We need an indoor delivery robot for hotels, hospitals and offices: an enclosed cabinet on wheels with twelve lockers, a 27-inch portrait screen at the front and a 7-inch touch screen for staff and guests. Staff load it, it drives to the room, and only the right locker opens, by itself. Each locker has to take a bag of 240 x 240 x 140 mm, and four of them one of 240 x 240 x 300 mm. Payload is 60 kg, half of it in the four larger lockers. We expect to build about 200 a year.

It works among people, on carpet and hard floors, in dry rooms. Keep it within 1.1 m long, 0.75 m wide and 1.3 m high, and under 150 kg empty. It must turn round on the spot in a 1.5 m corridor, do at least 1 m/s, climb and hold on a 1 in 12 ramp fully loaded, and cross lift sills of 8 mm. It should be quiet enough for a bedroom corridor at night and run 8 hours on a charge. It charges itself at our docking station, which has two level contacts 30 mm apart, their middle 151 mm above the floor.

People will be careless with it. Someone leaning on the top with 100 N must not tip it on a level floor, and an open door must stand a 50 N push on its edge. A guest must not be able to fish in the next locker. It has to notice people, obstacles and stair edges, and have a stop button. With a dead battery, staff must still get the deliveries out and roll the robot aside. One person should be able to change the battery in ten minutes.

## Design

**1. What the building asks of the robot**

The mass budget is 120 kg empty, but a first tally of the pieces comes nearer 136 kg. I size the running gear for 136 kg, so 196 kg loaded.
- Ramp of 1 in 12: 196 × 9.81 × 0.083 = 160 N.
- Sill of 8 mm: a 75 mm castor wheel needs 0.785 of its load as a forward push.
- Open door: 50 N at the free edge.

**2. Turning in a 1.5 m corridor**

The two drive wheels stand in the middle, with a swivel castor near each corner. The farthest corner is then 561 mm from the turning centre, a circle of 1.12 m. With the drive axle on the rear castor line, the nose of the same body would sweep 1.74 m, wider than the corridor.

**3. Keeping grip over ramps and sills**

Six wheels on a rigid frame would leave the drive wheels hanging at the foot of a ramp. Between castor contacts 628 mm apart, a 1 in 12 break asks about 13 mm of movement, so each wheel gets 15 mm up and down.

Each wheel carrier slides on two 12 mm hardened rods in four ball bushes. One spring, squeezed 60 mm at 5.9 N/mm, presses it down with 355 N. With the wheel's own weight, each tyre bears 420 N. The bushes stand in rows 80 mm apart and bear about 220 N each, of 410 N allowed running.

**4. A quiet drive that holds on the ramp**

A geared motor inboard of each wheel would add gear noise and take the room of the boards and battery. I choose direct-drive hub motors in 150 mm wheels.

| Case, per wheel | Needed | Available |
|---|---|---|
| Ramp, loaded | 160 / 2 × 0.075 = 6 N m | 12 N m rated |
| 8 mm sill, 545 N on a castor pair | 428 / 2 × 0.075 = 16 N m | 25 N m peak |
| Holding on the ramp | 6 N m | 12 N m brake |

The C45 axle is weakest beside the carrier, where it has flats and a 10 mm bore for the leads. There 420 N × 80 mm gives about 51 MPa.

**5. Twelve lockers below 1.3 m**

All doors on one side, in two columns, would need two tall and four short lockers in each. Even at about 315 and 155 mm a locker that is 1250 mm, on a floor 382 mm up. Six lockers a side fit: two columns, each with one tall locker below two short ones. The clear mouth is about 287 mm wide and 163 or 348 mm high, and the lockers are about 271 mm deep.

**6. Doors that open themselves and stand a push**

A drawer would have to push its load out; a hinged door needs only a spring. Each door is a folded pan of 1 mm S355, with its pivot 7 mm behind the face, so that the hinge gap stays under 5 mm.

A slotted stainless stay ends the swing at 100 degrees. It pulls on an arm of 79 mm, so 50 N at 351 mm becomes 222 N. A hat-shaped rib carries a push on the lower corner up to it.

**7. One guest, one locker, even without power**

The locks sit in a duct between the columns. Every striker enters its own window, with a closed lock case behind, and neighbouring door edges shut into a steel channel, which blocks a strip pushed across.

A key at the back of each side turns a lever that lifts that side's six bolts. They rise about 9 mm; 6 mm frees a striker. Latching levers on the brakes let staff roll a dead robot.

**8. Seeing, and touching last**

Four posts hold the cabinet 38 mm above the deck, and the lidar looks out through that gap. Each front post hides about 12 degrees, and the deck cover hides the rear. A depth camera looks down ahead, six ultrasonic sensors look round the body and six floor sensors watch for edges.

The bumper has 15 mm of stroke. At 0.2 m/s the robot needs 2 mm to trip, 2 mm of delay and 8 mm of braking. The floor sensors at the front corners see 275 mm beyond the castors: enough from 0.7 m/s, which takes 185 mm, but not from 1.2 m/s, which takes over 0.44 m. The camera must be shown to slow it first, or they must look farther.

The stop button stands on the console, toward the robot's left, beside a rib that bears a blow on it. Its 40 mm mushroom head can be struck with the palm, and only turning frees it. A 19 mm button freed by a second push would need aiming, and a second blow in fright would free it. Once freed, the robot still waits for a restart at the console.

**9. Battery out through the back**

Access from above would mean lifting the cabinet. The battery rides alone in a drawer behind the charging panel: four panel screws, one plug and two drawer screws free the drawer, and four strap nuts the battery. It holds 25.6 V × 45 Ah = 1152 Wh, against a mean of 130 W.

**10. Making 200 a year**

- Chassis: S235 and S355 sheet, laser-cut, folded and welded. The rod holes are reamed, and the spring bridges that hold the rods' tops are screwed on, with room to line up.
- Lockers: 1 mm DC01, folded and spot-welded, with laps for the welds.
- Base shell, deck and pan: 5052 aluminium sheet. Shell and sensor band are strips rolled at four corners and welded at the back.
- Large curved covers: vacuum-formed ABS; at this volume I avoid injection tools of that size. The fascia is flat sheet bent hot.
- Hub bells and lids: turned 6061, with the seats that must run true cut in one chucking.
- Bought: motor kits, brakes, castors, ball bushes, locks, battery, driver, computers, screens and sensors.
- Cables: motor leads leave through the hollow axles and hang in free loops for the wheel travel. Four leads rise through one grommet to the cabinet. Lock leads run in the duct.

**11. Assembly and service**

1. Weld and coat the chassis, shell, cabinet pan and lockers.
2. Fit rods, carriers and springs, then the hub motors from below.
3. Add castors, bumper, boards and leads while the top is open.
4. Lower the shell; fit the deck with its posts already screwed on, then the cover.
5. Bolt on the pan and lockers, then lock plates and doors built on the bench.
6. Fit roof, screens, console, fascia and cheeks.
7. Slide in the battery drawer and close the panel.

**12. Check against the brief**

- Size: met, 987 × 660 × 1168 mm of 1100 × 750 × 1300 mm.
- Screens: met, 27-inch portrait in front, 7-inch touch on the console.
- Mass under 150 kg: not shown yet; the first tally of 136 kg leaves only 14 kg. To be weighed before release.
- Payload 60 kg: the drive is sized for it; the lockers' strength isn't shown, and is to be load-tested.
- Bag sizes: met, 240 × 240 × 140 or 300 mm in 287 × 271 × 163 or 348 mm.
- Turning: met, 1.12 m of 1.5 m.
- Speed: met, 1.2 m/s on the level against 1 m/s.
- Ramp: met, with twice the torque that the slope itself asks, to climb and to hold; the added drag of carpet is to be tested.
- Sill of 8 mm: met on torque. Grip is to be tested: forward it needs 428 / 840 = 0.51, and reversing more. If the tyres slip, the springs' set screws must add load.
- Leaning: met. With castors turned inward and the body leaning 2 degrees, 120 kg tips at about 160 N, against 100 N.
- Door push: stay force worked out; the sheet that holds the stay still has to be, and the door tested.
- Eight hours: not shown until the mean is measured. When new, driving two fifths of the time, it would be 1152 / 130 = 8.9 h. At 80% capacity it falls to 7.1 h, which misses the target. The battery must be replaced once a charge no longer lasts 8 h; at 130 W, a mean still to be measured, that comes at 8 × 130 / 1152 = 90%.
- Docking contacts: met, 30 mm apart about 151 mm.
- Stop button: met, with a 40 mm head on the console, freed only by turning; for its stopping distance see the weak spots.
- Charging itself at the dock, quietness, lockers opening by themselves, fishing, obstacle and edge detection, and the ten-minute battery change: to be tested.
- Opening and rolling without power: provided; to be tried on every robot.
- Cost: not costed.

Weak spots, which stay open:
- The sprung drive wheels let the empty robot start to rock at roughly 50 N at the top, and lean by up to about 2 degrees sideways and 3 forward, at 120 kg and with the castors turned inward. Less spring load would cost grip, so the buyer must be asked.
- The stop button leaves only the brakes: 320 N on 196 kg takes 0.44 m from 1.2 m/s, and 0.88 m down the ramp. So the drive holds the robot to 0.8 m/s down ramps, which gives 0.8² / (2 × (320 − 160) / 196) = 0.39 m, to be measured on a ramp, loaded, and costs a little time. The buyer has yet to agree to these distances and to under 1 m/s.
- A bush may see an estimated 430 N at a sill, above its running rating but below its 590 N static one. Its life must be worked out, or a larger one fitted.
- On a 1 in 12 side slope a tall door needs an estimated 245 of its spring's 260 N mm. The drag must be measured, or the spring made stronger.
- The base boards are reached only with the cabinet lifted; does that suit the buyer's service?

design.py (build123d, millimetres) builds the pieces and their assembly, and ends with product, the parts list, where each made piece names the folder of its shop programs. Part 1 of 6:

FILE: design.py
"""D10 delivery robot: twelve lockers and a display column on a six-wheel base.

The front looks toward -y, the robot's left is +x, and the origin lies on the floor between the drive wheels.
"""

import functools
import math

from build123d import *


# ---------------------------------------------------------------- outline of the body
HALF = 294  # half the width of base and cabinet
FRONT = -460
FRONT_R, REAR_R = 80, 30  # upright corners
CORNER_X, CORNER_Y = HALF - FRONT_R, FRONT + FRONT_R  # axis of the left front corner
SEAM = 0.2  # gap of a butt weld
SIDES = (1, -1)  # left, right

# Holes by screw size: clearance (ISO 273 medium), and the sheet's hole for a self-clinching nut
CLEAR = {3: 3.4, 4: 4.5, 5: 5.5, 6: 6.6, 8: 9}
CLINCH_HOLE = {4: 5.4, 5: 6.4, 6: 8.7}
STANDOFF_HOLE = 4.2  # self-clinching standoff M3
INSERT_HOLE, INSERT_HOLE_L = 5, 10  # heat-set insert M4
GROMMET_HOLE, GROMMET_BORE = 25, 19

# ---------------------------------------------------------------- base shell and deck
SHELL_T, SHELL_Z, SHELL_TOP, SHELL_REAR = 1.5, 68, 275, 469
NOTCH_HALF, NOTCH_TOP = 201, 124  # the bumper's way through the nose
HATCH_HALF, HATCH_TOP, HATCH_LAP, HATCH_T = 91, 170, 12, 1.5
HATCH_SLOT_L, HATCH_SLOT_W, NOSE_PLUG_Z, NOSE_PLUG_D = 116, 3, 255, 10
LAMP_X, LAMP_Z, LAMP_RING_D, LAMP_LENS_D, LAMP_THREAD, LAMP_RING_T = 169.5, 229.5, 74, 62, 56, 2
HALO_D, HALO_BOARD_D, HALO_BOARD_T = 70, 80, 1.6  # the LED ring behind each lamp ring
SPEAKER_X, SPEAKER_Z, GRILLE_HOLE = 156, 163, 2.5
GRILLE_RINGS = ((5.5, 6), (11, 12), (16, 18))  # radius, holes
DECK_T, DECK_HALF, DECK_FRONT, DECK_REAR = 4, 268, -420, 445
DECK_TOP = SHELL_TOP + DECK_T
WELL_HALF, WELL_FRONT, WELL_REAR = 165, -296, 350  # service opening in the deck
COVER_HALF, COVER_FRONT, COVER_REAR, COVER_R, COVER_H = 200, -327, 384, 28, 28
COVER_WALL, COVER_FLANGE, COVER_EDGE_R = 2.6, 16, 6
DRAFT = 3  # degrees, on all formed covers
POST_X, POST_YS, POST_FOOT_D, POST_TOP_D, POST_H = 226, (-355, 405), 50, 45, 38
POST_TAP_DEPTH = 16
GUARD_Z, GUARD_T, GUARD_HALF, GUARD_FRONT, GUARD_REAR = 248, 6, 305, 443, 483
GUARD_SCREW_XS = (-230, -80, 80, 230)
CHARGER_Z, CHARGER_H, CHARGER_D = 151, 162, 15
CHARGER_W, CHARGER_R, CHARGER_CHAMFER, CHARGER_SCREW_X, CHARGER_SCREW_Z = 324, 12, 2, 151, 60  # it is also the service hatch
CHARGER_SINK_D, CHARGER_SINK, DOCK_SENSOR_DZ, DOCK_SENSOR_L = 9, 4, 50, 26
SERVICE_HALF, SERVICE_Z, SERVICE_TOP = 142, 104, 228  # the opening behind it
STRIP_L, STRIP_W, STRIP_T, STRIP_SUNK, STRIP_DZ, STRIP_SCREW_X = 160, 15, 8, 4, 15, 30
SLEEVE_D, SLEEVE_FLANGE_D, SLEEVE_FLANGE_T, LUG_T, LUG_L, CONE_WASHER_T = 8, 12, 1.5, 0.8, 18, 1  # the strips' terminals
MAIN_SWITCH_X, MAIN_SWITCH_Z = 185, 206  # the brake release button stands opposite
BUTTON_THREAD, GASKET_D, GASKET_T, GASKET_SET = 16, 19, 0.8, 0.65  # 16 mm panel buttons, IEC 60947-5-1; the gasket free and squeezed
TAPE_T, FORMED_GAP = 0.6, 0.3  # foam mounting tape; room at the trimmed edge of a formed cover

# ---------------------------------------------------------------- chassis
PLATE_Z, PLATE_T, PLATE_HALF, PLATE_FRONT, PLATE_REAR, PLATE_INNER = 103, 3, 262, -456, 440, 168
PLATE_TOP = PLATE_Z + PLATE_T
TRAY_Z, TRAY_HALF, TRAY_WALL_Y, TRAY_LIP_Y, TRAY_NOTCH_X = 58, 175, 165, 196, 120
TRAY_TOP = TRAY_Z + PLATE_T
MEMBER_T, MEMBER_X, MEMBER_HALF, MEMBER_FLANGE, ARCH_R = 2, 205, 425, 40, 66
MEMBER_H = SHELL_TOP - SHELL_T - PLATE_TOP
CROSS_FRONT, CROSS_REAR, CROSS_FLANGE, CROSS_CABLE_X, CROSS_CABLE_Z = -324, 418, 26, 80, 190
REAR_FLANGE = 20
DECK_SCREW_X, DECK_SCREW_YS = 232, (-300, -100, 100, 300)
COVER_SCREW_X = 120
HEAD_ROOM_D = 18  # clears the head of a post's lower screw
TONGUE_HALF, TONGUE_END = 110, 50  # the front plate runs on between the wheels, under the boards and the drawer's nose
HATCH_LEAD_X, HATCH_LEAD_Z = 150, 160  # where the service hatch's leads pass the rear member
# A rail stands close behind the lower edge of each side skirt, and takes a kick to the chassis plates
SKIRT_RAIL_T, SKIRT_RAIL_PLAY, SKIRT_RAIL_Z, SKIRT_RAIL_HALF, SKIRT_RAIL_INNER, WHEEL_ROOM_HALF = 3, 1, 70, 378, 256, 80
SKIRT_SCREW_X, SKIRT_SCREW_YS, SKIRT_TAB_W = 252, (185, 384), 22

# ---------------------------------------------------------------- drive wheels; the stations along x are those of the left wheel
WHEEL_D, TYRE_W, TYRE_X = 150, 44, 252
AXLE_Z = WHEEL_D / 2
AXLE_X, AXLE_END, AXLE_D, AXLE_FLATS, AXLE_BORE = 144, 280.5, 20, 17, 10
LEAD_SEAL_D, LEAD_SEAL_L, LEAD_SEAL_GRIP = 13, 8, 0.8  # rubber insert in the mouth of the axle
MOTOR_CABLE, MOTOR_CABLE_OFF, ENCODER_CABLE, ENCODER_CABLE_OFF = 5.5, -2.1, 3, 3  # diameter, and height over the axis
FLATS_END, SHOULDER_D, COLLAR_X, COLLAR_D, STATOR_SEAT_X, STATOR_SEAT_D = 195, 26, 238, 30, 241, 25
LEAD_SLOT_X, LEAD_SLOT_L, LEAD_SLOT_W = 227.5, 18, 8
KEY_X, KEY_L, KEY_W, KEY_H, KEY_DEPTH = 251, 16, 8, 7, 4  # DIN 6885 A for a shaft of 25
BEARING_D, BEARING_W, INNER_BEARING_X, OUTER_BEARING_X = 42, 12, 205, 269  # 6004
SEAL_D, SEAL_W, SEAL_X, WAVE_T = 35, 7, 197, 0.5  # DIN 3760 20 x 35 x 7
TIGHT, SLIP, SPIGOT_PLAY = 0.01, 0.04, 0.12  # on the diameter of a shaft
BEARING_SEAT = BEARING_D - 0.02  # N7: the outer rings turn under the load
FLOATING_SEAT, SHOULDER_X = AXLE_D - 0.02, INNER_BEARING_X + BEARING_W + WAVE_T  # the inner bearing slides on the axle, so that the wave washer preloads both
BELL_X, BELL_END, BELL_D, BELL_RIM_D, BELL_BORE, BELL_CROWN_D = 219, 284, 130, 134, 116, 68
LID_X, LID_T, LID_SPIGOT, LID_BOSS_D, LID_FLATS, LID_FLATS_L, LID_PCD = 196, 5, 3, 52, 48, 11, 125
HUB_CAP_D, HUB_CAP_T, HUB_CAP_PCD, HUB_SCREWS = 60, 3, 49, 6
STACK_X, STACK_L, STATOR_D, STATOR_BORE, AIR_GAP, WINDING_L, SLOTS, POLES = 231, 32, 105, 68, 0.5, 5, 27, 30
ENCODER_X, ENCODER_T, ENCODER_PCD = 224, 1.6, 60
BRAKE_D, BRAKE_X, DISC_X, DISC_T = 120, 177, 199, 6
LEVER_X, LEVER_Y, LEVER_L, LEVER_W, LEVER_T, LEVER_END, LEVER_SWING = 196, 70, 60, 10, 4, 280, 30  # freewheel lever, reached under the skirt

# ---------------------------------------------------------------- suspension
TRAVEL = 15  # each way
ROD_X, ROD_Y, ROD_D, PILOT_D, PILOT_L, PILOT_PLAY = 158, 60, 12, 8, 2.5, 0.02
CARRIER_T, CARRIER_HALF, CARRIER_Z, CARRIER_TOP, CARRIER_LOBE, CLAMP_GAP = 28, 78, 80, 190, 29, 0.5
SADDLE_HALF, SADDLE_Z, SADDLE_R = 25, 101, 8.5  # the spring stands in it
BUSH_D, BUSH_L, BUSH_BOND = 21, 30, 0.03  # LM12UU, 410 N running and 590 N static: in two rows 80 apart, each bears 220 N standing and 430 N at a sill
AXLE_CAP_T, AXLE_CAP_SCREW_Y = 10, 20
STOP_RING_D, STOP_RING_BORE, STOP_RING_T = 27, 11.7, 4
ROD_TOP = CARRIER_TOP + TRAVEL + STOP_RING_T
SEAT_T, SEAT_PILOT_D, MANDREL_D, MANDREL_L = 4, 12, 25.5, 32
# 5.9 N/mm and 355 N as it stands: each tyre bears 420 N, and the castors keep 500 N of the empty robot and 1090 N of the loaded one.
# Either pair of castors then mounts a sill of 10 with 510 N, which the tyres give at a friction of 0.6 and 19 N m.
SPRING_D, SPRING_WIRE, SPRING_COILS, SPRING_FREE, SPRING_FITTED = 34, 3.8, 13, 150, 90
SEAT_TOP = SADDLE_Z + 2 * SEAT_T + SPRING_FITTED
ADJUSTER_L, ADJUSTER_HOLE, ADJUSTER_DEPTH = 35, 6.2, 10  # a set screw over each spring sets its tyre's load, by 6 N a turn
BRIDGE_X, BRIDGE_HALF, BRIDGE_Z, BRIDGE_SCREW_Z, BRIDGE_SCREW_YS = 140, 80, 168, 182, (-45, 0, 45)

# ---------------------------------------------------------------- castors
CASTOR_X, CASTOR_YS, CASTOR_D, CASTOR_TRAIL, CASTOR_TREAD, CASTOR_GAP = 206, (-289, 339), 75, 30, 22, 4
CASTOR_HOLE_X, CASTOR_HOLE_Y, CASTOR_PLATE_T = 43, 26, 3

# ---------------------------------------------------------------- bumper
BAR_W, BAR_H, BAR_WALL, BAR_EDGE_R = 22, 22, 1.5, 4  # square tube, which leaves room for the stroke
BAR_Z, BAR_HALF, BAR_Y, BAR_END, BAR_R = 105, 319, -488, -371, 94  # centre line
BAR_TOP = BAR_Z + BAR_H / 2
HOOP_D, HOOP_WALL, HOOP_FOOT_X, HOOP_Z, HOOP_SPLAY, HOOP_R = 16, 1.5, 156, 178, 14, 32
ARM_X, ARM_W, ARM_T = 183, 30, 6  # each arm bears a foot of 1000 N
ARM_FRONT, ARM_TAB_Y, ARM_TAB_TOP, BUMPER_STROKE = -495, -356, 174, 15
BUFFER_X, BUFFER_L, BUFFER_H, OVERTRAVEL = 150, 80, 14, 3  # the stroke ends with the buffers on the front plate, short of the slots' ends
SLIDE_YS, SLIDE_D, SLIDE_NECK = (-435, -395), 22, 10
SLIDE_PLAY, SLIDE_LIFT, SLIDE_SIDE_PLAY = 0.3, 0.6, 1.2  # the side play takes up the welding, and lets a hit on one corner reach its switch
BUMPER_PIN_Z, BUMPER_PIN_D, BUMPER_PIN_L, BUMPER_SWITCH_Z, SWITCH_THREAD = 144, 6, 40, 164, 12
PIN_WASHER_T, ARM_PIN_HOLE = 1, 8  # the pin's shoulder sits on a washer ISO 7093, and the arm clears the pin in all the guides' play
BUMPER_SPRING_D, BUMPER_SPRING_WIRE, BUMPER_SPRING_COILS, BUMPER_SPRING_FREE = 10, 0.9, 11, 45  # 11 N each
LEG_X, LEG_Y, LEG_W, LEG_L, LEG_Z, FLOOR_SENSOR_Z = 119, -445, 10, 20, 31, 60
LEG_SCREW_Y, LEG_TAP_DEPTH = 5, 8
# A sensor under each corner of the chassis looks out beneath the skirt, at the floor beyond its castor and outside its track
CORNER_SENSOR_AT, CORNER_SENSOR_SPLAY, CORNER_SENSOR_DIP = ((222, -428), (240, 422)), 25, 35
CORNER_SENSOR_W, CORNER_SENSOR_L, CORNER_SENSOR_H, CORNER_SENSOR_FACE, CORNER_SENSOR_EAR_X = 20, 28, 33, 16, 16

# ---------------------------------------------------------------- supply and electronics in the base
# The battery alone rides in a drawer, which comes out through the service hatch once its one plug is drawn; boards and converter stay on the chassis
DRAWER_T, DRAWER_HALF, DRAWER_H, DRAWER_FRONT, DRAWER_PLAY = 2, 116, 38, 22, 2
DRAWER_LIP_HALF, DRAWER_LIP_H, DRAWER_SCREW_X, DRAWER_SCREW_Z = 140, 24, 130, 120
DRAWER_TOP = PLATE_TOP + DRAWER_T
PEG_X, PEG_Y, PEG_D, PEG_H = 85, 35, 7, 2.5  # DIN 923 M5
RUNNER_X, RUNNER_FRONT, RUNNER_REAR = 102, 20, 158
BATTERY_W, BATTERY_L, BATTERY_H, BATTERY_Y = 220, 320, 112, 220  # behind the wheels, it balances the column
BATTERY_SOCKET_W, BATTERY_SOCKET_H, BATTERY_SOCKET_L, BATTERY_SOCKET_Z = 36, 30, 14, 75
BATTERY_PLUG_L, BATTERY_PLUG_REACH, BATTERY_PLUG_WALL, BATTERY_PLUG_BARB = 22, 8, 4, 0.5
STRAP_X, STRAP_W, STRAP_T, STRAP_STUD_Y, STRAP_TOE, PAD_T, PAD_SQUEEZE = 38, 30, 2, 183, 196, 6, 2
PAD_W, PAD_L, PAD_R, PAD_Y = 28, 80, 3, 95
DRIVER_X, COMPUTER_X, BAY_Y = -78, 78, -252
BOX_W, BOX_L, BOX_EAR, BOX_EAR_T, BOX_HOLE_X, BOX_HOLE_Y = 120, 100, 13, 2, 67, 35  # cased units with ears
BOARD_T, STANDOFF_L, BASE_STANDOFF_L, BOARD_INSET = 1.6, 8, 12, 5
POWER_BOARD, POWER_BOARD_AT = (200, 100), (0, -38)
CHASSIS_BOARD, CHASSIS_BOARD_AT = (164, 100), (0, -143)
BOARD_POSTS = {POWER_BOARD: [(0, 0)], CHASSIS_BOARD: [(12, 31), (6, -44)]}  # they bear the push on a plug
CONVERTER_X, CONVERTER_Y, CONVERTER_W, CONVERTER_HOLE_X, CONVERTER_HOLE_Y = -150, 335, 100, 57, 18
LIDAR_Y, LIDAR_Z, LIDAR_W, LIDAR_BODY_H, LIDAR_HEAD_D, LIDAR_H, LIDAR_PCD = -358, 228, 60, 44, 46, 87, 44
LIDAR_SCREW_X, LIDAR_SCREW_Z = 20, 210
TRUNK_Y, TRUNK_HALF, TRUNK_FRONT, TRUNK_REAR = -282, 30, -321, -268  # the cabinet's four leads rise through a grommet and a window in the pan, which the deck cover shuts to a finger
CLAMP_BORE, CLAMP_W, CLAMP_RISE = 20, 10, 13  # cable clamps

# ---------------------------------------------------------------- cabinet pan and sensor band
PAN_Z = DECK_TOP + POST_H
PAN_T, BAND_T, BAND_TOP, CABINET_REAR, LEDGE_W = 3, 1.5, 369, 463, 16
PAN_TOP = PAN_Z + PAN_T
RAIL_X, RAIL_W, RAIL_H, RAIL_FRONT, RAIL_REAR = 108, 118, 9, -266, 358
TAB_YS, TAB_W, TAB_H, TAB_T, TAB_HOLE, TAB_PLAY = (-292, 345), 18, 20, 2, 5, 1  # they guide the cabinet down over the deck cover
SONAR_X, SONAR_Z, SONAR_D, SONAR_BARREL = 110, 336, 20, 18
BAND_SCREW_YS, BAND_SCREW_Z = (-209, 259), 352
FAN_X, FAN_Y, FAN_W, FAN_H, FAN_HOLES = 110, -385, 60, 15, 50
INLET_X, INLET_Y = 224, -140  # well away from the release levers

# ---------------------------------------------------------------- lockers
T = 1  # sheet of carcass and doors
FIELD_Y, FIELD_HALF = 60, 362  # middle and half length of the door field
FIELD_FRONT, FIELD_REAR = FIELD_Y - FIELD_HALF, FIELD_Y + FIELD_HALF
FLOOR_Z, TALL, SHORT = 382, 362, 177  # pitches of the lockers
LEVELS = ((FLOOR_Z, TALL), (FLOOR_Z + TALL, SHORT), (FLOOR_Z + TALL + SHORT, SHORT))
CEILING_Z = FLOOR_Z + TALL + 2 * SHORT - T
ROOF_Z, COLUMN_REAR = 1117, -318
LAP = 14  # spot-welded flanges
SKIRT_Z, DUCT_HALF, DIVIDER_HALF, DIVIDER_LIP = 336, 49, 268, 17
FOOT_L, FOOT_FROM, FOOT_TO, FOOT_STUD_X, FOOT_STUD_DY, WALL_NOTCH_W, WALL_NOTCH_H = 25, 50, 266, 246, 14, 90, 42
CARCASS_PLAY, KEY_HOLE_D = 1, 16  # each side, in the band; the key's way to the rear posts
SHIM_W, SHIM_L = 12, 20  # a slotted shim fills that play at each band screw
REAR_T, REAR_RAIL_HALF, REAR_RAIL_ZS, REAR_RAIL_LIP, REAR_SCREW_XS = 1.5, 225, (430, 1040), 22, (-200, 0, 200)
DOOR_DEPTH, DOOR_GAP, DOOR_SEAM, DOOR_SILL, DOOR_SWING = 20, 4.5, 3, 1.5, 100
# The pivot lies close behind the face and to the end wall, so that the gap at the hinge never opens to 5
DOOR_FACE, DOOR_TAIL, TAIL_NOTCH = 7, 6.5, 6
DOOR_BACK, HINGE_WALL = DOOR_FACE - DOOR_DEPTH, DOOR_TAIL + DOOR_SEAM
HINGE_X, HINGE_DY = HALF - DOOR_FACE, FIELD_HALF - HINGE_WALL
DOOR_REACH = HINGE_DY - DOOR_SEAM / 2  # hinge to free edge
HINGE_T, HINGE_WEB_FROM, HINGE_WEB_TO, HINGE_SCREW_X, HINGE_SCREW_INSET, HINGE_PLAY = 2, -42, -10, -32, 50, 0.6  # each door's own bracket
HINGE_D, HINGE_HOLE, HINGE_OVER, HINGE_UNDER, HINGE_CHAMFER = 4, 4.2, 3.5, 0.3, 0.3  # the rod, and how far it stands out of the door
HINGE_SLOT_W, HINGE_SLOT_L = 4.4, 10  # the rod's head stands in a slot of the sheet above, which takes the stay's thrust off the end wall
HINGE_BUSH_D, HINGE_BUSH_L, HINGE_FLANGE_D, HINGE_FLANGE_T = 5.5, 6, 9.5, 0.75
CLIP_GROOVE_D, CLIP_GROOVE_W, E_CLIP_D, E_CLIP_T = 3.2, 0.65, 7, 0.6  # DIN 6799
# A slotted stay under the sheet above each door ends its swing, on a rubber buffer. It pulls on an arm of 79: 220 N for 50 N at the free edge
STAY_T, STAY_W, STAY_DROP, STAY_Y, STAY_PIVOT_X, STAY_PIN_X, STAY_PIVOT_L = 1.5, 14, 1.3, 145, -5, -45, 3
STAY_SHUT = STAY_PIVOT_X - STAY_PIN_X
STAY_OPEN = (Vector(STAY_PIVOT_X, STAY_Y).rotate(Axis.Z, -DOOR_SWING) - Vector(STAY_PIN_X, STAY_Y)).length
STAY_PIN_D, STAY_PIN_L, STAY_FLANGE_D, STAY_FLANGE_T, STAY_PLAY = 6, 3.3, 9, 1.7, 0.3
STAY_BUFFER_D, STAY_BUFFER_HEAD, STAY_BUFFER_LIP, STAY_EYE_D = 12, 14, 1, 20
STAY_WINDOW_Y, STAY_WINDOW_L, STAY_WINDOW_DROP, STAY_WINDOW_H = 132, 50, 6, 4  # its way through a shelf's front flange
DOOR_RIB_Y, DOOR_RIB_W, DOOR_RIB_H, DOOR_RIB_LIP = 225, 24, 12, 11  # a closed rib carries a push on the lower corner up to the stay
# The stop rod holds the spring. The door's tail meets it only if the stay is off, before the skin meets the wall
STOP_ROD_D, STOP_ROD_SWING = 5, 106
STOP_ROD = Vector(DOOR_BACK + 2, T + STOP_ROD_D / 2 - DOOR_TAIL).rotate(Axis.Z, -STOP_ROD_SWING)
# 260 N mm when shut; a tall door on a side slope of 1 in 12 asks 245, with the drag of its stay
COIL_R, COIL_WIRE, COIL_TURNS, COIL_PITCH, COIL_LEG, COIL_PRELOAD = 3.6, 1.4, 16, 1.5, 12, 145
LOCK_PLATE_T, LOCK_DY, LOCK_W, LOCK_L, LOCK_H, LOCK_LIFT, LOCK_FOOT, LOCK_SCREW_ZS = 3, 18, 26, 30, 54, 3, 9, (15, 45)
BOLT_W, BOLT_B, BOLT_THROW, BOLT_STROKE, BOLT_TAIL = 10, 8, 8, 10, 11  # a lift of 6 frees the striker
STRIKER_T, STRIKER_W, STRIKER_FOOT, STRIKER_NOSE, LATCH_PLAY = 2, 18, 20, 6, 1
LATCH_WINDOW_W = 24  # each striker has a window of its own, and its lock's closed case behind it
LATCH_GUARD_W, LATCH_GUARD_H, LATCH_GUARD_L = 10, 9, 60  # the edges of two doors shut into this channel, so that no strip passes from one to the other
PLATE_SCREW_DY, PLATE_SCREW_DZ, BUFFER_DZ = 38.5, 25, 66  # four screws stand round each pair of strikers
# Without power, a key in the back of the band turns a shaft under the floor. Its lever lifts a bar on the lock plate, and the bar the six bolts of that side
RELEASE_X, RELEASE_Z, RELEASE_TURN, RELEASE_PLAY = 200, 354, 90, 1
RELEASE_L, RELEASE_FLATS, RELEASE_HEAD_D, RELEASE_PLUG_D, RELEASE_SOCKET_D, RELEASE_SOCKET_L, RELEASE_REACH = 20, 13.5, 19, 11, 12.5, 14, 12  # a 16 mm cam lock's barrel
SHAFT_D, SHAFT_L, SHAFT_FLAT, SHAFT_FLAT_L, SHAFT_CHAMFER = 8, 390, 1, 14, 0.5
RELEASE_LEVER_L, RELEASE_LEVER_T, RELEASE_HUB_R, RELEASE_TIP_R = 35, 4, 8, 5  # 0.7 N m at the key
RELEASE_LUG_T, RELEASE_LUG_W, RELEASE_LUG_FOOT = 2, 24, 20
RELEASE_BAR_T, RELEASE_BAR_W, RELEASE_FOOT_Z, RELEASE_FOOT_W, RELEASE_ARM_H = 3, 12, 384, 20, 10
RELEASE_POST_D, RELEASE_POST_L, RELEASE_POST_ZS, RELEASE_POST_TAP, RELEASE_PEG_H = 12, 34, (430, 920), 10, 4
RELEASE_TRAVEL = BOLT_STROKE + RELEASE_PLAY  # the lever uses 10 of it, and stops at its dead centre
LOCK_BOARD, LOCK_BOARD_Z = (170, 56), 727

# ---------------------------------------------------------------- front column
FASCIA_R, FASCIA_T = 74, 3
CONSOLE_Z, CONSOLE_PLATE_T = 1078, 1.5
COLUMN_Z, COLUMN_TOP = BAND_TOP + 0.3, CONSOLE_Z - CONSOLE_PLATE_T - 0.3
SCREEN_W, SCREEN_H, SCREEN_Z, GLASS_T = 342, 611, 705.5, 3  # 27 inch display
DISPLAY_BORDER, DISPLAY_BACK, DISPLAY_EAR_X, DISPLAY_EAR_DZ = 15, -407, 196, 225
BRACKET_HALF, DISPLAY_BRACKET_X, DISPLAY_BRACKET_LIP, FASCIA_BRACKET_LEG = 315, 180, 28, 60
FASCIA_SCREW_Y, FASCIA_SCREW_DZS, CLIP_DZS, CLIP_D, CLIP_BARB = -338, (-298, 298), (-260, 0, 260), 8, 0.5
ANDROID_Z, ANTENNA_XS = 700, (-170, 205)
CABINET_BOARD, CABINET_BOARD_Z = (130, 80), 450
# Cheek, drawn flat: s runs round the corner from the front, z up from the band
CHEEK_WALL, CHEEK_BEVEL = 1.9, 30
CHEEK_FOOT_S, CHEEK_WAIST_S, CHEEK_FINGER_S, CHEEK_STRIP_S = 8, 12, 14, 139
CHEEK_SILL, CHEEK_SHOULDER, CHEEK_ARMPIT, CHEEK_FINGER = 17, 282, 378, 688
DISH_S, DISH_END_S, DISH_Z, DISH_LOW, DISH_HIGH, DISH_DEPTH, DISH_BEVEL = 42, 128, 83, 250, 320, 3.7, 20
INSERT_Z, INSERT_W, INSERT_T, INSERT_FROM, INSERT_TO = 1068, 5, 1, 18, 88  # pale strip on each finger; degrees round the corner
POD_W, POD_H, POD_D, POD_R, POD_TILT, POD_WALL, POD_SCREW_X, POD_SCREW_Z = 140, 44, 33, 20, 35, 2.5, 57, 14
CAMERA_W, CAMERA_H, CAMERA_DROP = 72, 16, 20
LENSES = ((-25, 5), (-14, 5), (-2, 7), (8, 2.5), (19, 5))  # place, diameter

# ---------------------------------------------------------------- console and roof
CAP_HALF, CAP_FRONT, CAP_CORNER_R, CAP_REAR_R, CAP_WALL = 304, -482, 90, 10, 2.6
CAP_H, CAP_NOSE_H, CAP_SLOPE, CAP_EDGE_R = 90, 40, 20, 12  # height in all, and of the slope above the front edge
CAP_BLEND_SIDE, CAP_BLEND_NOSE, CAP_DROP_NOSE, CAP_DROP_REAR = 25, 8, 11, 46
CAP_BLENDS = (0, 15, 30, 45, 60, 75, 84)  # degrees round the blend at which sections stand
PANEL_Y, WINDOW_W, WINDOW_L, WINDOW_R = -415, 168, 104, 3.5  # 7 inch control screen
TOUCH_W, TOUCH_L, TOUCH_T, TOUCH_GAP, TOUCH_HOLE_X, TOUCH_HOLE_Y = 180, 114, 10, 0.5, 65, 30
POWER_BUTTON_X, MIC_X, MIC_R, MIC_HOLE, MICS = -121, 149, 35, 3, 6
STOP_X, STOP_DOWN, STOP_HEAD_D, STOP_HEAD_H, STOP_COLLAR_D = 247, 12, 40, 24, 22  # for the palm; the rib beside it bears a blow
RIB_X, RIB_W, RIB_YS, CONSOLE_SCREW_XS, CONSOLE_SCREW_Z = 225, 12, (-445, -360), (-240, -80, 80, 240), 1063
RISER_Y, RISER_HALF, RISER_FOOT, RISER_SCREW_X = -350, 80, 22, 55
RIM_Z, RIM_H, RIM_REAR, RIM_CORNER_R, RIM_EDGE_R, RIM_WALL = 1104, 56, 473, 42, 30, 3.1
RIM_W, RIM_INNER_R, RIM_LEDGE, ROOF_T = 44, 12, 14, 1.5
ROOF_SCREW_YS, ROOF_PROP_X, ROOF_PROP_DY = (-270, 60, 385), 90, 130


# ================================================================ shared features
LOW = (Align.CENTER, Align.CENTER, Align.MIN)
HIGH = (Align.CENTER, Align.CENTER, Align.MAX)
UP, DOWN, FORE, AFT, LEFT, RIGHT = (0, 0, 1), (0, 0, -1), (0, -1, 0), (0, 1, 0), (1, 0, 0), (-1, 0, 0)


def sin(degrees):
    return math.sin(math.radians(degrees))


def cos(degrees):
    return math.cos(math.radians(degrees))


def tan(degrees):
    return math.tan(math.radians(degrees))


def facing(point, way=UP):
    """A place whose z axis points that way: the side that a screw's head is on."""
    across = LEFT if way[0] == 0 else Vector(UP).cross(Vector(way))
    return Location(Plane(point, x_dir=across, z_dir=way))


def grid(x, y):
    return [(i * x, j * y) for i in SIDES for j in SIDES]


def circle_of(diameter, count, start=0):
    return [(diameter / 2 * cos(start + 360 * k / count), diameter / 2 * sin(start + 360 * k / count)) for k in range(count)]


def plan(half, front, rear, front_r=0, rear_r=0):
    """A rectangle about x = 0, with its front and rear corners rounded."""
    with BuildSketch() as outline:
        with Locations((0, (front + rear) / 2)):
            Rectangle(2 * half, rear - front)
        if front_r:
            fillet(outline.vertices().group_by(Axis.Y)[0], front_r)
        if rear_r:
            fillet(outline.vertices().group_by(Axis.Y)[-1], rear_r)
    return outline.sketch


def body_plan(rear, inset=0):
    return plan(HALF - inset, FRONT + inset, rear - inset, FRONT_R - inset, REAR_R - inset)


def folded(points, t):
    """Section of a folded sheet. One face runs through the points, the metal lies on their left, inside radii are t."""
    points = [Vector(p) for p in points]
    ways = [(b - a).normalized() for a, b in zip(points, points[1:])]
    lefts = [way.rotate(Axis.Z, 90) for way in ways]
    mitres = [lefts[0], *((a + b) / (1 + a.dot(b)) for a, b in zip(lefts, lefts[1:])), lefts[-1]]
    far = [p + m * t for p, m in zip(points, mitres)]
    with BuildSketch() as section:
        Polygon(*points, *reversed(far), align=None)
        for k in range(1, len(ways)):
            outer, inner = (points[k], far[k]) if ways[k - 1].cross(ways[k]).Z > 0 else (far[k], points[k])
            for corner, radius in ((outer, 2 * t), (inner, t)):
                fillet(section.vertices().sort_by_distance(corner)[0], radius)
    return section.sketch


def fold_along_x(points, t, x0, x1):
    """Adds a folded sheet whose section is given in y and z."""
    extrude(Plane.YZ.offset(x0) * folded(points, t), amount=x1 - x0, dir=LEFT)


def fold_along_y(points, t, y0, y1):
    """Adds a folded sheet whose section is given in x and z."""
    extrude(Plane.XZ.offset(-y0) * folded(points, t), amount=y1 - y0, dir=AFT)


def pan_with_flanges(half_x, half_y, side_h, end_h, t=T):
    """Adds a sheet on z = 0 with a flange folded up on each edge."""
    fold_along_y([(-half_x, side_h), (-half_x, 0), (half_x, 0), (half_x, side_h)], t, 2 * t - half_y, half_y - 2 * t)
    fold_along_x([(-half_y, end_h), (-half_y, 0), (half_y, 0), (half_y, end_h)], t, 2 * t - half_x, half_x - 2 * t)


def holes(places, d, reach=8):
    """Holes that run that far to both sides of their places."""
    with Locations(*places):
        Cylinder(d / 2, 2 * reach, mode=Mode.SUBTRACT)


def insert_holes(places):
    """Drilled seats for heat-set inserts, under their places."""
    with Locations(*places):
        Cylinder(INSERT_HOLE / 2, INSERT_HOLE_L, align=HIGH, mode=Mode.SUBTRACT)
        with Locations((0, 0, -INSERT_HOLE_L)):
            Cone(0, INSERT_HOLE / 2, 0.3 * INSERT_HOLE, align=HIGH, mode=Mode.SUBTRACT)


def windows(places, w, h, r, reach=8):
    """Round-cornered openings that run that far to both sides of their places."""
    with BuildSketch() as opening:
        RectangleRounded(w, h, r)
    for place in places:
        extrude((place if isinstance(place, Location) else Pos(place)) * opening.sketch, amount=reach, both=True, mode=Mode.SUBTRACT)


def turned(profile, origin=0):
    """Adds a body of revolution about z from (diameter, station) pairs; the station origin lies on z = 0."""
    with BuildSketch(Plane.XZ) as section:
        Polygon(*[(d / 2, z - origin) for d, z in profile], align=None)
    revolve(section.sketch, Axis.Z)


def ring(outer, inner, z0, z1, mode=Mode.ADD):
    with BuildSketch(Plane.XY.offset(z0)) as section:
        Circle(outer / 2)
        if inner:
            Circle(inner / 2, mode=Mode.SUBTRACT)
    extrude(section.sketch, amount=z1 - z0, mode=mode)


def block(x0, x1, y0, y1, z0, z1, mode=Mode.ADD):
    with Locations(((x0 + x1) / 2, (y0 + y1) / 2, (z0 + z1) / 2)):
        Box(abs(x1 - x0), abs(y1 - y0), abs(z1 - z0), mode=mode)


def hexagon(across_flats, z0, z1, mode=Mode.ADD):
    with BuildSketch(Plane.XY.offset(z0)) as section:
        RegularPolygon(across_flats / 2, 6, major_radius=False)
    extrude(section.sketch, amount=z1 - z0, mode=mode)


def double_d(d, flats):
    with BuildSketch() as section:
        Circle(d / 2)
        Rectangle(flats, d + 2, mode=Mode.INTERSECT)
    return section.sketch


# ================================================================ chassis: steel, laser-cut, folded and welded
def castor_holes(y):
    return [(s * CASTOR_X + dx, y + dy) for s in SIDES for dx, dy in grid(CASTOR_HOLE_X, CASTOR_HOLE_Y)]


SLIDE_HOLES = [(s * ARM_X, y) for s in SIDES for y in SLIDE_YS]
BOX_HOLES = [(x + dx, BAY_Y + dy) for x in (DRIVER_X, COMPUTER_X) for dx, dy in grid(BOX_HOLE_X, BOX_HOLE_Y)]
HATCH_HOLES = [(s * (HATCH_HALF - 20), PLATE_FRONT + 12) for s in SIDES]
LEG_HOLES = [(s * LEG_X, LEG_Y + dy) for s in SIDES for dy in (-LEG_SCREW_Y, LEG_SCREW_Y)]
FLOOR_SENSOR_Y = LEG_Y + LEG_L
FLOOR_SENSOR_HOLES = [(s * LEG_X, FLOOR_SENSOR_Y - LEG_SCREW_Y) for s in SIDES]
FLOOR_SENSOR_LEADS = [(s * LEG_X, FLOOR_SENSOR_Y + LEG_SCREW_Y) for s in SIDES]
CORNER_SENSORS = [Pos(s * x, y, PLATE_Z) * Rot(0, 0, s * (CORNER_SENSOR_SPLAY if y < 0 else 180 - CORNER_SENSOR_SPLAY)) for x, y in CORNER_SENSOR_AT for s in SIDES]
CORNER_SENSOR_LEADS = [tuple(at.position)[:2] for at in CORNER_SENSORS]
CORNER_SENSOR_HOLES = [tuple((at * Pos(s * CORNER_SENSOR_EAR_X, 0)).position)[:2] for at in CORNER_SENSORS for s in SIDES]
SKIRT_HOLES = [p for y in SKIRT_SCREW_YS for p in grid(SKIRT_SCREW_X, y)]
STRAP_HOLES = [(x, BATTERY_Y + y) for x, y in grid(STRAP_X, STRAP_STUD_Y)]
PEG_HOLES = [(s * PEG_X, PEG_Y) for s in SIDES]
POST_HOLES = [(s * POST_X, y) for s in SIDES for y in POST_YS]


def make_front_plate():
    with BuildPart() as plate:
        with BuildSketch() as outline:
            add(plan(PLATE_HALF, PLATE_FRONT, -PLATE_INNER, 70, 5))
            add(plan(TONGUE_HALF, -PLATE_INNER, TONGUE_END, 0, 5))
            fillet([v for v in outline.vertices() if abs(abs(v.X) - TONGUE_HALF) + abs(v.Y + PLATE_INNER) < 0.1], 10)
        extrude(amount=PLATE_T)
        holes(castor_holes(CASTOR_YS[0]), CLINCH_HOLE[6])
        holes(SLIDE_HOLES, CLINCH_HOLE[5])
        holes(PEG_HOLES, 5)  # tapped
        holes(CORNER_SENSOR_HOLES[:4], 3)  # tapped
        holes(BOX_HOLES + [p for p in SKIRT_HOLES if p[1] < 0], CLINCH_HOLE[4])
        holes(HATCH_HOLES + LEG_HOLES + FLOOR_SENSOR_HOLES + FLOOR_SENSOR_LEADS + CORNER_SENSOR_LEADS[:2], CLEAR[4])
        holes(BASE_BOARD_HOLES, STANDOFF_HOLE)
        windows([(s * 44, CHASSIS_BOARD_AT[1] + 10) for s in SIDES], 44, 74, 10)  # air for the boards
        windows([(s * 48, POWER_BOARD_AT[1] + 8) for s in SIDES], 72, 90, 10)
    return plate.part


def make_rear_plate():
    with BuildPart() as plate:
        extrude(plan(PLATE_HALF, PLATE_INNER, PLATE_REAR, 5, 20), amount=PLATE_T)
        holes(castor_holes(CASTOR_YS[1]), CLINCH_HOLE[6])
        holes(CORNER_SENSOR_HOLES[4:], 3)  # tapped
        holes(CORNER_SENSOR_LEADS[2:], CLEAR[4])
        holes([p for p in SKIRT_HOLES if p[1] > 0], CLINCH_HOLE[4])
        holes(CONVERTER_HOLES, STANDOFF_HOLE)
    return plate.part


SKIRT_RAIL_X = HALF - SHELL_T - SKIRT_RAIL_PLAY


def make_skirt_rail():
    """It lies on the chassis plates, at z = 0; beside the wheel only its upright leg runs through."""
    t, heel, end = SKIRT_RAIL_T, SKIRT_RAIL_X - 2 * SKIRT_RAIL_T, SKIRT_SCREW_YS[-1] + SKIRT_TAB_W / 2
    screws = [p for p in SKIRT_HOLES if p[0] > 0]
    with BuildPart() as rail:
        fold_along_y([(SKIRT_RAIL_X, SKIRT_RAIL_Z - PLATE_TOP), (SKIRT_RAIL_X, t), (SKIRT_RAIL_INNER, t)], t, -SKIRT_RAIL_HALF, SKIRT_RAIL_HALF)
        with BuildSketch():
            with Locations(((SKIRT_RAIL_INNER + heel - t) / 2, 0)):
                RectangleRounded(heel - t - SKIRT_RAIL_INNER, 2 * end, t)
            with Locations(*[(x + t, y) for x, y in screws]):
                RectangleRounded(SKIRT_TAB_W + 2 * t, SKIRT_TAB_W, t)
        extrude(amount=t)
        windows([facing((SKIRT_RAIL_X, 0, t), LEFT)], 2 * WHEEL_ROOM_HALF, 5 * t, t, SKIRT_RAIL_X - SKIRT_RAIL_INNER)
        holes(screws, CLEAR[5])  # room to set the rail
    return rail.part


def make_battery_tray():
    lip_z = PLATE_Z - PLATE_T - TRAY_Z
    with BuildPart() as tray:
        fold_along_x([(-TRAY_LIP_Y, lip_z), (-TRAY_WALL_Y, lip_z), (-TRAY_WALL_Y, 0), (TRAY_WALL_Y, 0), (TRAY_WALL_Y, lip_z), (TRAY_LIP_Y, lip_z)], PLATE_T, -TRAY_HALF, TRAY_HALF)
        holes(grid(ROD_X, ROD_Y), PILOT_D)  # reamed
        windows([(s * TRAY_HALF, 0, 0) for s in SIDES], 2 * (TRAY_HALF - TRAY_NOTCH_X), 2 * CARRIER_LOBE + 12, 6)  # the axle clamps and their leads drop through
    return tray.part


def make_side_member():
    """x runs outward from the web's inner face, z up from the chassis plates."""
    arch_z = AXLE_Z + TRAVEL - PLATE_TOP
    with BuildPart() as member:
        fold_along_y([(MEMBER_FLANGE, MEMBER_H), (0, MEMBER_H), (0, 0)], MEMBER_T, -MEMBER_HALF, MEMBER_HALF)
        holes([facing((0, 0, arch_z), LEFT)], 2 * ARCH_R)  # clears the brake at full bump
        holes([facing((0, y, BRIDGE_SCREW_Z - PLATE_TOP), LEFT) for y in BRIDGE_SCREW_YS], CLEAR[6])
        windows([facing((0, s * 215, MEMBER_H / 2), LEFT) for s in SIDES], 150, 80, 20)
        holes([(DECK_SCREW_X - MEMBER_X, y, MEMBER_H) for y in DECK_SCREW_YS], CLINCH_HOLE[5])
        holes([(POST_X - MEMBER_X, s * y, MEMBER_H) for s in SIDES for y in POST_YS], HEAD_ROOM_D)
    return member.part


def make_cross_member():
    """The web's front face lies on y = 0."""
    def on_web(x, z):
        return [facing((s * x, 0, z - PLATE_TOP), FORE) for s in SIDES]

    with BuildPart() as member:
        fold_along_x([(CROSS_FLANGE, MEMBER_H), (0, MEMBER_H), (0, 0)], MEMBER_T, -MEMBER_X, MEMBER_X)
        holes(on_web(ARM_X, BUMPER_PIN_Z), CLINCH_HOLE[5])
        holes(on_web(ARM_X, BUMPER_SWITCH_Z), SWITCH_THREAD + 0.3)
        holes(on_web(CROSS_CABLE_X, CROSS_CABLE_Z), GROMMET_HOLE)
        holes(on_web(LIDAR_SCREW_X, LIDAR_SCREW_Z), CLINCH_HOLE[4])
        windows(on_web(CASTOR_X - CASTOR_HOLE_X, PLATE_TOP), 22, 22, 5)  # keeps the weld off the castor nuts
    return member.part


def make_rear_member():
    """An arch over the drawer; the web's front face lies on y = 0."""
    def on_web(x, z):
        return facing((x, 0, z - PLATE_TOP), FORE)

    with BuildPart() as member:
        fold_along_x([(REAR_FLANGE, MEMBER_H), (0, MEMBER_H), (0, 0)], MEMBER_T, -MEMBER_X, MEMBER_X)
        windows([on_web(0, PLATE_TOP)], 2 * (DRAWER_HALF + DRAWER_PLAY), 2 * (SERVICE_TOP - PLATE_TOP), 8)
        holes([on_web(s * DRAWER_SCREW_X, DRAWER_SCREW_Z) for s in SIDES], CLINCH_HOLE[4])
        holes([on_web(s * MAIN_SWITCH_X, MAIN_SWITCH_Z) for s in SIDES] + [on_web(HATCH_LEAD_X, HATCH_LEAD_Z)], GROMMET_HOLE)
    return member.part


def make_spring_bridge():
    """Holds the tops of two guide rods and the spring; x = 0 lies on the side member, z = 0 on the rods."""
    with BuildPart() as bridge:
        fold_along_y([(0, BRIDGE_Z - ROD_TOP), (0, PLATE_T), (BRIDGE_X - MEMBER_X, PLATE_T)], PLATE_T, -BRIDGE_HALF, BRIDGE_HALF)
        holes([(ROD_X - MEMBER_X, s * ROD_Y) for s in SIDES], PILOT_D)  # reamed
        holes([(ROD_X - MEMBER_X, 0)], CLINCH_HOLE[6])
        holes([facing((0, y, BRIDGE_SCREW_Z - ROD_TOP), LEFT) for y in BRIDGE_SCREW_YS], CLINCH_HOLE[6])
    return bridge.part


# Where the foam pads are stuck on, round the battery
STRAP_PAD_Z, STRAP_LEG_Y, SIDE_PAD_X = (face + PAD_T - PAD_SQUEEZE for face in (DRAWER_TOP + BATTERY_H, BATTERY_L / 2, BATTERY_W / 2))


def make_battery_strap():
    leg, top = STRAP_LEG_Y, STRAP_PAD_Z - DRAWER_TOP
    with BuildPart() as strap:
        fold_along_x([(-STRAP_TOE, 0), (-leg, 0), (-leg, top), (leg, top), (leg, 0), (STRAP_TOE, 0)], STRAP_T, -STRAP_W / 2, STRAP_W / 2)
        holes([(0, s * STRAP_STUD_Y) for s in SIDES], CLEAR[5])
    return strap.part


def make_drawer_runner():
    """Welded on edge in the tray, it bears the end of the front plate and carries the drawer on to the rear plate."""
    height = PLATE_TOP - TRAY_TOP
    with BuildPart() as runner:
        block(-PLATE_T / 2, PLATE_T / 2, RUNNER_FRONT, RUNNER_REAR, 0, height)
        chamfer(runner.edges().filter_by(Axis.X).group_by(Axis.Z)[-1].sort_by(Axis.Y)[-1], 3)
        block(-PLATE_T, PLATE_T, RUNNER_FRONT, TONGUE_END + SEAM, height - PLATE_T, height, Mode.SUBTRACT)
        windows([facing((0, (RUNNER_FRONT + RUNNER_REAR) / 2, height / 2), LEFT)], 106, 22, 10)
    return runner.part


def make_battery_pad():
    with BuildPart() as pad:
        with BuildSketch():
            RectangleRounded(PAD_W, PAD_L, PAD_R)
        extrude(amount=PAD_T)
    return pad.part


def board_holes(size, at=(0, 0)):
    """One at each corner, and those of a long board's further posts."""
    return [(at[0] + dx, at[1] + dy) for dx, dy in grid(size[0] / 2 - BOARD_INSET, size[1] / 2 - BOARD_INSET) + BOARD_POSTS.get(size, [])]


BASE_BOARD_HOLES = board_holes(POWER_BOARD, POWER_BOARD_AT) + board_holes(CHASSIS_BOARD, CHASSIS_BOARD_AT)
CONVERTER_HOLES = [(CONVERTER_X + dx, CONVERTER_Y + dy) for dx, dy in grid(CONVERTER_HOLE_Y, CONVERTER_HOLE_X)]


def make_drawer():
    """Its nose slides under two pegs, and its lip is screwed to the rear member."""
    t, back, floor_half = DRAWER_T, CROSS_REAR + MEMBER_T + DRAWER_T, DRAWER_HALF - 2 * DRAWER_T
    with BuildPart() as drawer:
        fold_along_y([(-DRAWER_HALF, DRAWER_H), (-DRAWER_HALF, 0), (DRAWER_HALF, 0), (DRAWER_HALF, DRAWER_H)], t, DRAWER_FRONT, back - 4 * t)
        fold_along_x([(BATTERY_Y, 0), (back, 0), (back, DRAWER_LIP_H)], t, -floor_half, floor_half)
        block(-DRAWER_LIP_HALF, DRAWER_LIP_HALF, back - t, back, 3 * t, DRAWER_LIP_H)
        holes([facing((s * DRAWER_SCREW_X, back, DRAWER_SCREW_Z - PLATE_TOP), AFT) for s in SIDES], CLEAR[4])
        with BuildSketch():
            with Locations(*[(x, DRAWER_FRONT) for x, _ in PEG_HOLES]):
                SlotOverall(2 * (PEG_Y - DRAWER_FRONT + PEG_D), PEG_D + 0.5, rotation=90)
                RegularPolygon(PEG_D + 2, 4)  # lead-in
        extrude(amount=t, mode=Mode.SUBTRACT)
        holes(STRAP_HOLES, 5)
    return drawer.part


LIDAR_HOLES = circle_of(LIDAR_PCD, 3, 30)

def make_lidar_bracket():
    """The origin lies under the middle of the lidar."""
    back = CROSS_FRONT - LIDAR_Y
    with BuildPart() as bracket:
        fold_along_x([(back, LIDAR_SCREW_Z - LIDAR_Z - 12), (back, 0), (-LIDAR_W / 2, 0)], PLATE_T, -LIDAR_W / 2, LIDAR_W / 2)
        holes(LIDAR_HOLES, CLEAR[3])
        holes([facing((s * LIDAR_SCREW_X, back, LIDAR_SCREW_Z - LIDAR_Z), FORE) for s in SIDES], CLEAR[4])
    return bracket.part


def make_front_hatch():
    face = FRONT + SHELL_T + 0.5
    with BuildPart() as hatch:
        fold_along_x([(face, HATCH_TOP + HATCH_LAP - PLATE_TOP), (face, 0), (face + 26, 0)], HATCH_T, -HATCH_HALF - HATCH_LAP, HATCH_HALF + HATCH_LAP)
        holes(HATCH_HOLES, CLINCH_HOLE[4])
        windows([facing((0, face, HATCH_TOP - HATCH_SLOT_W - PLATE_TOP), FORE)], HATCH_SLOT_L, HATCH_SLOT_W, 1)
    return hatch.part


def make_sensor_leg():
    """Guards the floor sensor behind it; it hangs from z = 0."""
    with BuildPart() as leg:
        Box(LEG_W, LEG_L, PLATE_Z - LEG_Z, align=HIGH)
        with Locations((0, -LEG_SCREW_Y), (0, LEG_SCREW_Y)):
            Hole(2, LEG_TAP_DEPTH)  # tapped
    return leg.part


# ================================================================ suspension
ROD_L = ROD_TOP - TRAY_TOP
ROD_TAP = 12
ROD_END = [(PILOT_D - 0.8, -PILOT_L), (PILOT_D - PILOT_PLAY, 0.4 - PILOT_L), (PILOT_D - PILOT_PLAY, 0), (ROD_D - 1, 0), (ROD_D, 0.5)]


def make_guide_rod():
    """Hardened shaft, h6; the pilot at each end stands in a reamed hole."""
    with BuildPart() as rod:
        turned([(0, -PILOT_L), *ROD_END, *[(d, ROD_L - z) for d, z in reversed(ROD_END)], (0, ROD_L + PILOT_L)])
        holes([(0, 0, -PILOT_L), (0, 0, ROD_L + PILOT_L)], 5, ROD_TAP)  # tapped
    return rod.part


def carrier_outline():
    """Across the axle, which lies at the origin."""
    ear, top, lobe = CARRIER_Z - AXLE_Z, CARRIER_TOP - AXLE_Z, CLAMP_GAP - AXLE_FLATS / 2
    with BuildSketch() as profile:
        with Locations((0, ear)):
            RectangleRounded(2 * CARRIER_HALF, top - ear, 2, align=(Align.CENTER, Align.MIN))
        with Locations((0, lobe)):
            Rectangle(2 * CARRIER_LOBE, top - lobe, align=(Align.CENTER, Align.MIN))
        fillet([v for v in profile.vertices() if abs(abs(v.X) - CARRIER_LOBE) < 0.1 and abs(v.Y - ear) < 0.1], 9)
        with Locations((0, SADDLE_Z - AXLE_Z)):
            RectangleRounded(2 * SADDLE_HALF, 2 * top, SADDLE_R, align=(Align.CENTER, Align.MIN), mode=Mode.SUBTRACT)
    return profile.sketch


def carrier_profile():
    """The outline, with the slot that takes the axle's flats."""
    with BuildSketch() as profile:
        add(carrier_outline())
        with Locations((0, AXLE_FLATS / 2)):
            RectangleRounded(AXLE_D + 0.1, 2 * AXLE_D, 4.5, align=(Align.CENTER, Align.MAX), mode=Mode.SUBTRACT)
    return profile.sketch


CARRIER_TAP_DEPTH, SEAT_HOLE_DEPTH = 16, 4


def make_wheel_carrier():
    with BuildPart() as carrier:
        extrude(Plane.YZ * carrier_profile(), amount=CARRIER_T / 2, both=True)
        with Locations(*[facing((0, s * ROD_Y, z - AXLE_Z), way) for s in SIDES for z, way in ((CARRIER_TOP, UP), (CARRIER_Z, DOWN))]):
            CounterSinkHole(BUSH_D / 2, BUSH_D / 2 + 0.5, counter_sink_angle=90)
        with Locations(*[facing((0, s * AXLE_CAP_SCREW_Y, CLAMP_GAP - AXLE_FLATS / 2), DOWN) for s in SIDES]):
            Hole(3, CARRIER_TAP_DEPTH)  # tapped
        with Locations((0, 0, SADDLE_Z - AXLE_Z - SEAT_HOLE_DEPTH)):  # takes the spring seat's pilot
            Cylinder(SEAT_PILOT_D / 2, SEAT_HOLE_DEPTH, align=LOW, mode=Mode.SUBTRACT)
            Cone(0, SEAT_PILOT_D / 2, 0.3 * SEAT_PILOT_D, align=HIGH, mode=Mode.SUBTRACT)
    return carrier.part


def make_axle_cap():
    with BuildPart() as cap:
        Box(CARRIER_T, 2 * CARRIER_LOBE, AXLE_CAP_T, align=LOW)
        holes([(0, s * AXLE_CAP_SCREW_Y) for s in SIDES], CLEAR[6], AXLE_CAP_T)
    return cap.part


SEAT_PILOT = [(SEAT_PILOT_D - 1, -PILOT_L), (SEAT_PILOT_D - 0.2, 0.4 - PILOT_L), (SEAT_PILOT_D - 0.2, 0), (SPRING_D - 2, 0)]
SEAT_MANDREL = [(SPRING_D - 2, SEAT_T), (MANDREL_D, SEAT_T), (MANDREL_D, SEAT_T + MANDREL_L - 6), (MANDREL_D - 4, SEAT_T + MANDREL_L)]


def make_spring_seat():
    """One stands in each end of the spring, and its mandrel keeps the coils from buckling. The upper one bears up against the set screw."""
    with BuildPart() as seat:
        turned([(0, -PILOT_L), *SEAT_PILOT, *SEAT_MANDREL, (0, SEAT_T + MANDREL_L)])
        holes([(0, 0, -PILOT_L)], ADJUSTER_HOLE, ADJUSTER_DEPTH)
    return seat.part


def make_stop_ring():
    with BuildPart() as stop:
        ring(STOP_RING_D, STOP_RING_BORE, 0, STOP_RING_T)
    return stop.part


def make_suspension_spring():
    """The coils are drawn as the sleeve that they fill"""
    with BuildPart() as spring:
        ring(SPRING_D, SPRING_D - 2 * SPRING_WIRE, 0, SPRING_FITTED)
    return spring.part


# ================================================================ hub motor; each piece lies along z and starts at its inner station
AXLE_PROFILE = [
    (AXLE_D - SLIP - 2, AXLE_X), (AXLE_D - SLIP, AXLE_X + 1), (AXLE_D - SLIP, INNER_BEARING_X - 0.5), (FLOATING_SEAT, INNER_BEARING_X),
    (FLOATING_SEAT, SHOULDER_X), (SHOULDER_D, SHOULDER_X), (SHOULDER_D, COLLAR_X), (COLLAR_D, COLLAR_X),
    (COLLAR_D, STATOR_SEAT_X), (STATOR_SEAT_D + 2 * TIGHT, STATOR_SEAT_X), (STATOR_SEAT_D + 2 * TIGHT, OUTER_BEARING_X - 0.5), (STATOR_SEAT_D - 1, OUTER_BEARING_X),
    (AXLE_D + TIGHT, OUTER_BEARING_X), (AXLE_D + TIGHT, AXLE_END - 1), (AXLE_D - 1, AXLE_END),
]
AXLE_BORE_L = LEAD_SLOT_X + LEAD_SLOT_L / 2 - AXLE_X


def make_axle():
    with BuildPart() as axle:
        turned([(0, AXLE_X), *AXLE_PROFILE, (0, AXLE_END)], AXLE_X)
        ring(AXLE_BORE, 0, 0, AXLE_BORE_L, Mode.SUBTRACT)  # the leads' way out
        ring(LEAD_SEAL_D, 0, 0, LEAD_SEAL_L, Mode.SUBTRACT)
        with Locations((0, 0, LEAD_SEAL_L)):
            Cone(LEAD_SEAL_D / 2, 0, 0.3 * LEAD_SEAL_D, align=LOW, mode=Mode.SUBTRACT)
        for s in SIDES:
            block(s * AXLE_FLATS / 2, s * AXLE_D, -AXLE_D, AXLE_D, 0, FLATS_END - AXLE_X, Mode.SUBTRACT)
        for x, length, width, floor in ((LEAD_SLOT_X, LEAD_SLOT_L, LEAD_SLOT_W, 0), (KEY_X, KEY_L, KEY_W, STATOR_SEAT_D / 2 - KEY_DEPTH)):
            with BuildSketch(Plane((-floor, 0, x - AXLE_X), x_dir=UP, z_dir=RIGHT)):
                SlotOverall(length, width)
            extrude(amount=COLLAR_D, mode=Mode.SUBTRACT)
    return axle.part


BELL_FLOOR_X, BELL_CAP_X, STACK_END = OUTER_BEARING_X, BELL_END - HUB_CAP_T, STACK_X + STACK_L
TYRE_SHOULDER_X = TYRE_X - TYRE_W / 2
BELL_OUTSIDE = [(BELL_RIM_D - 1, BELL_X), (BELL_RIM_D, BELL_X + 0.5), (BELL_RIM_D, TYRE_SHOULDER_X), (BELL_D, TYRE_SHOULDER_X), (BELL_D, BELL_END - 7), (BELL_D - 6, BELL_END - 4), (BELL_CROWN_D, BELL_END)]
BELL_RECESS = [(HUB_CAP_D + 0.2, BELL_END), (HUB_CAP_D + 0.2, BELL_CAP_X), (BEARING_D + 1, BELL_CAP_X), (BEARING_SEAT, BELL_CAP_X - 0.5)]
BELL_INSIDE = [(BEARING_SEAT, BELL_FLOOR_X + 0.5), (BEARING_D + 1, BELL_FLOOR_X), (BELL_BORE - 5, BELL_FLOOR_X), (BELL_BORE - 5, STACK_END), (BELL_BORE, STACK_END), (BELL_BORE, BELL_X + 0.7), (BELL_BORE + 1.4, BELL_X)]
LID_HOLES, HUB_CAP_HOLES = circle_of(LID_PCD, HUB_SCREWS, 30), circle_of(HUB_CAP_PCD, HUB_SCREWS)
BELL_TAP_DEPTH = 7


def make_hub_bell():
    with BuildPart() as bell:
        turned(BELL_OUTSIDE + BELL_RECESS + BELL_INSIDE, BELL_X)
        holes(LID_HOLES, 3, BELL_TAP_DEPTH + 1)  # tapped
        holes([(x, y, BELL_CAP_X - BELL_X) for x, y in HUB_CAP_HOLES], 3, BELL_TAP_DEPTH)  # tapped
    return bell.part


LID_FACE_X, LID_SHOULDER_X = BELL_X - LID_T, INNER_BEARING_X
LID_OUTSIDE = [(LID_BOSS_D - 2, LID_X), (LID_BOSS_D, LID_X + 1), (LID_BOSS_D, LID_FACE_X), (BELL_RIM_D - 1, LID_FACE_X), (BELL_RIM_D, LID_FACE_X + 0.5)]
LID_SPIGOT_PROFILE = [(BELL_RIM_D, BELL_X), (BELL_BORE - SPIGOT_PLAY, BELL_X), (BELL_BORE - SPIGOT_PLAY, BELL_X + LID_SPIGOT - 0.5), (BELL_BORE - 1, BELL_X + LID_SPIGOT)]
LID_INSIDE = [(BELL_BORE - 8, BELL_X + LID_SPIGOT), (BELL_BORE - 8, BELL_X), (BEARING_D + 1, BELL_X), (BEARING_SEAT, BELL_X - 0.5), (BEARING_SEAT, LID_SHOULDER_X), (SEAL_D, LID_SHOULDER_X)]
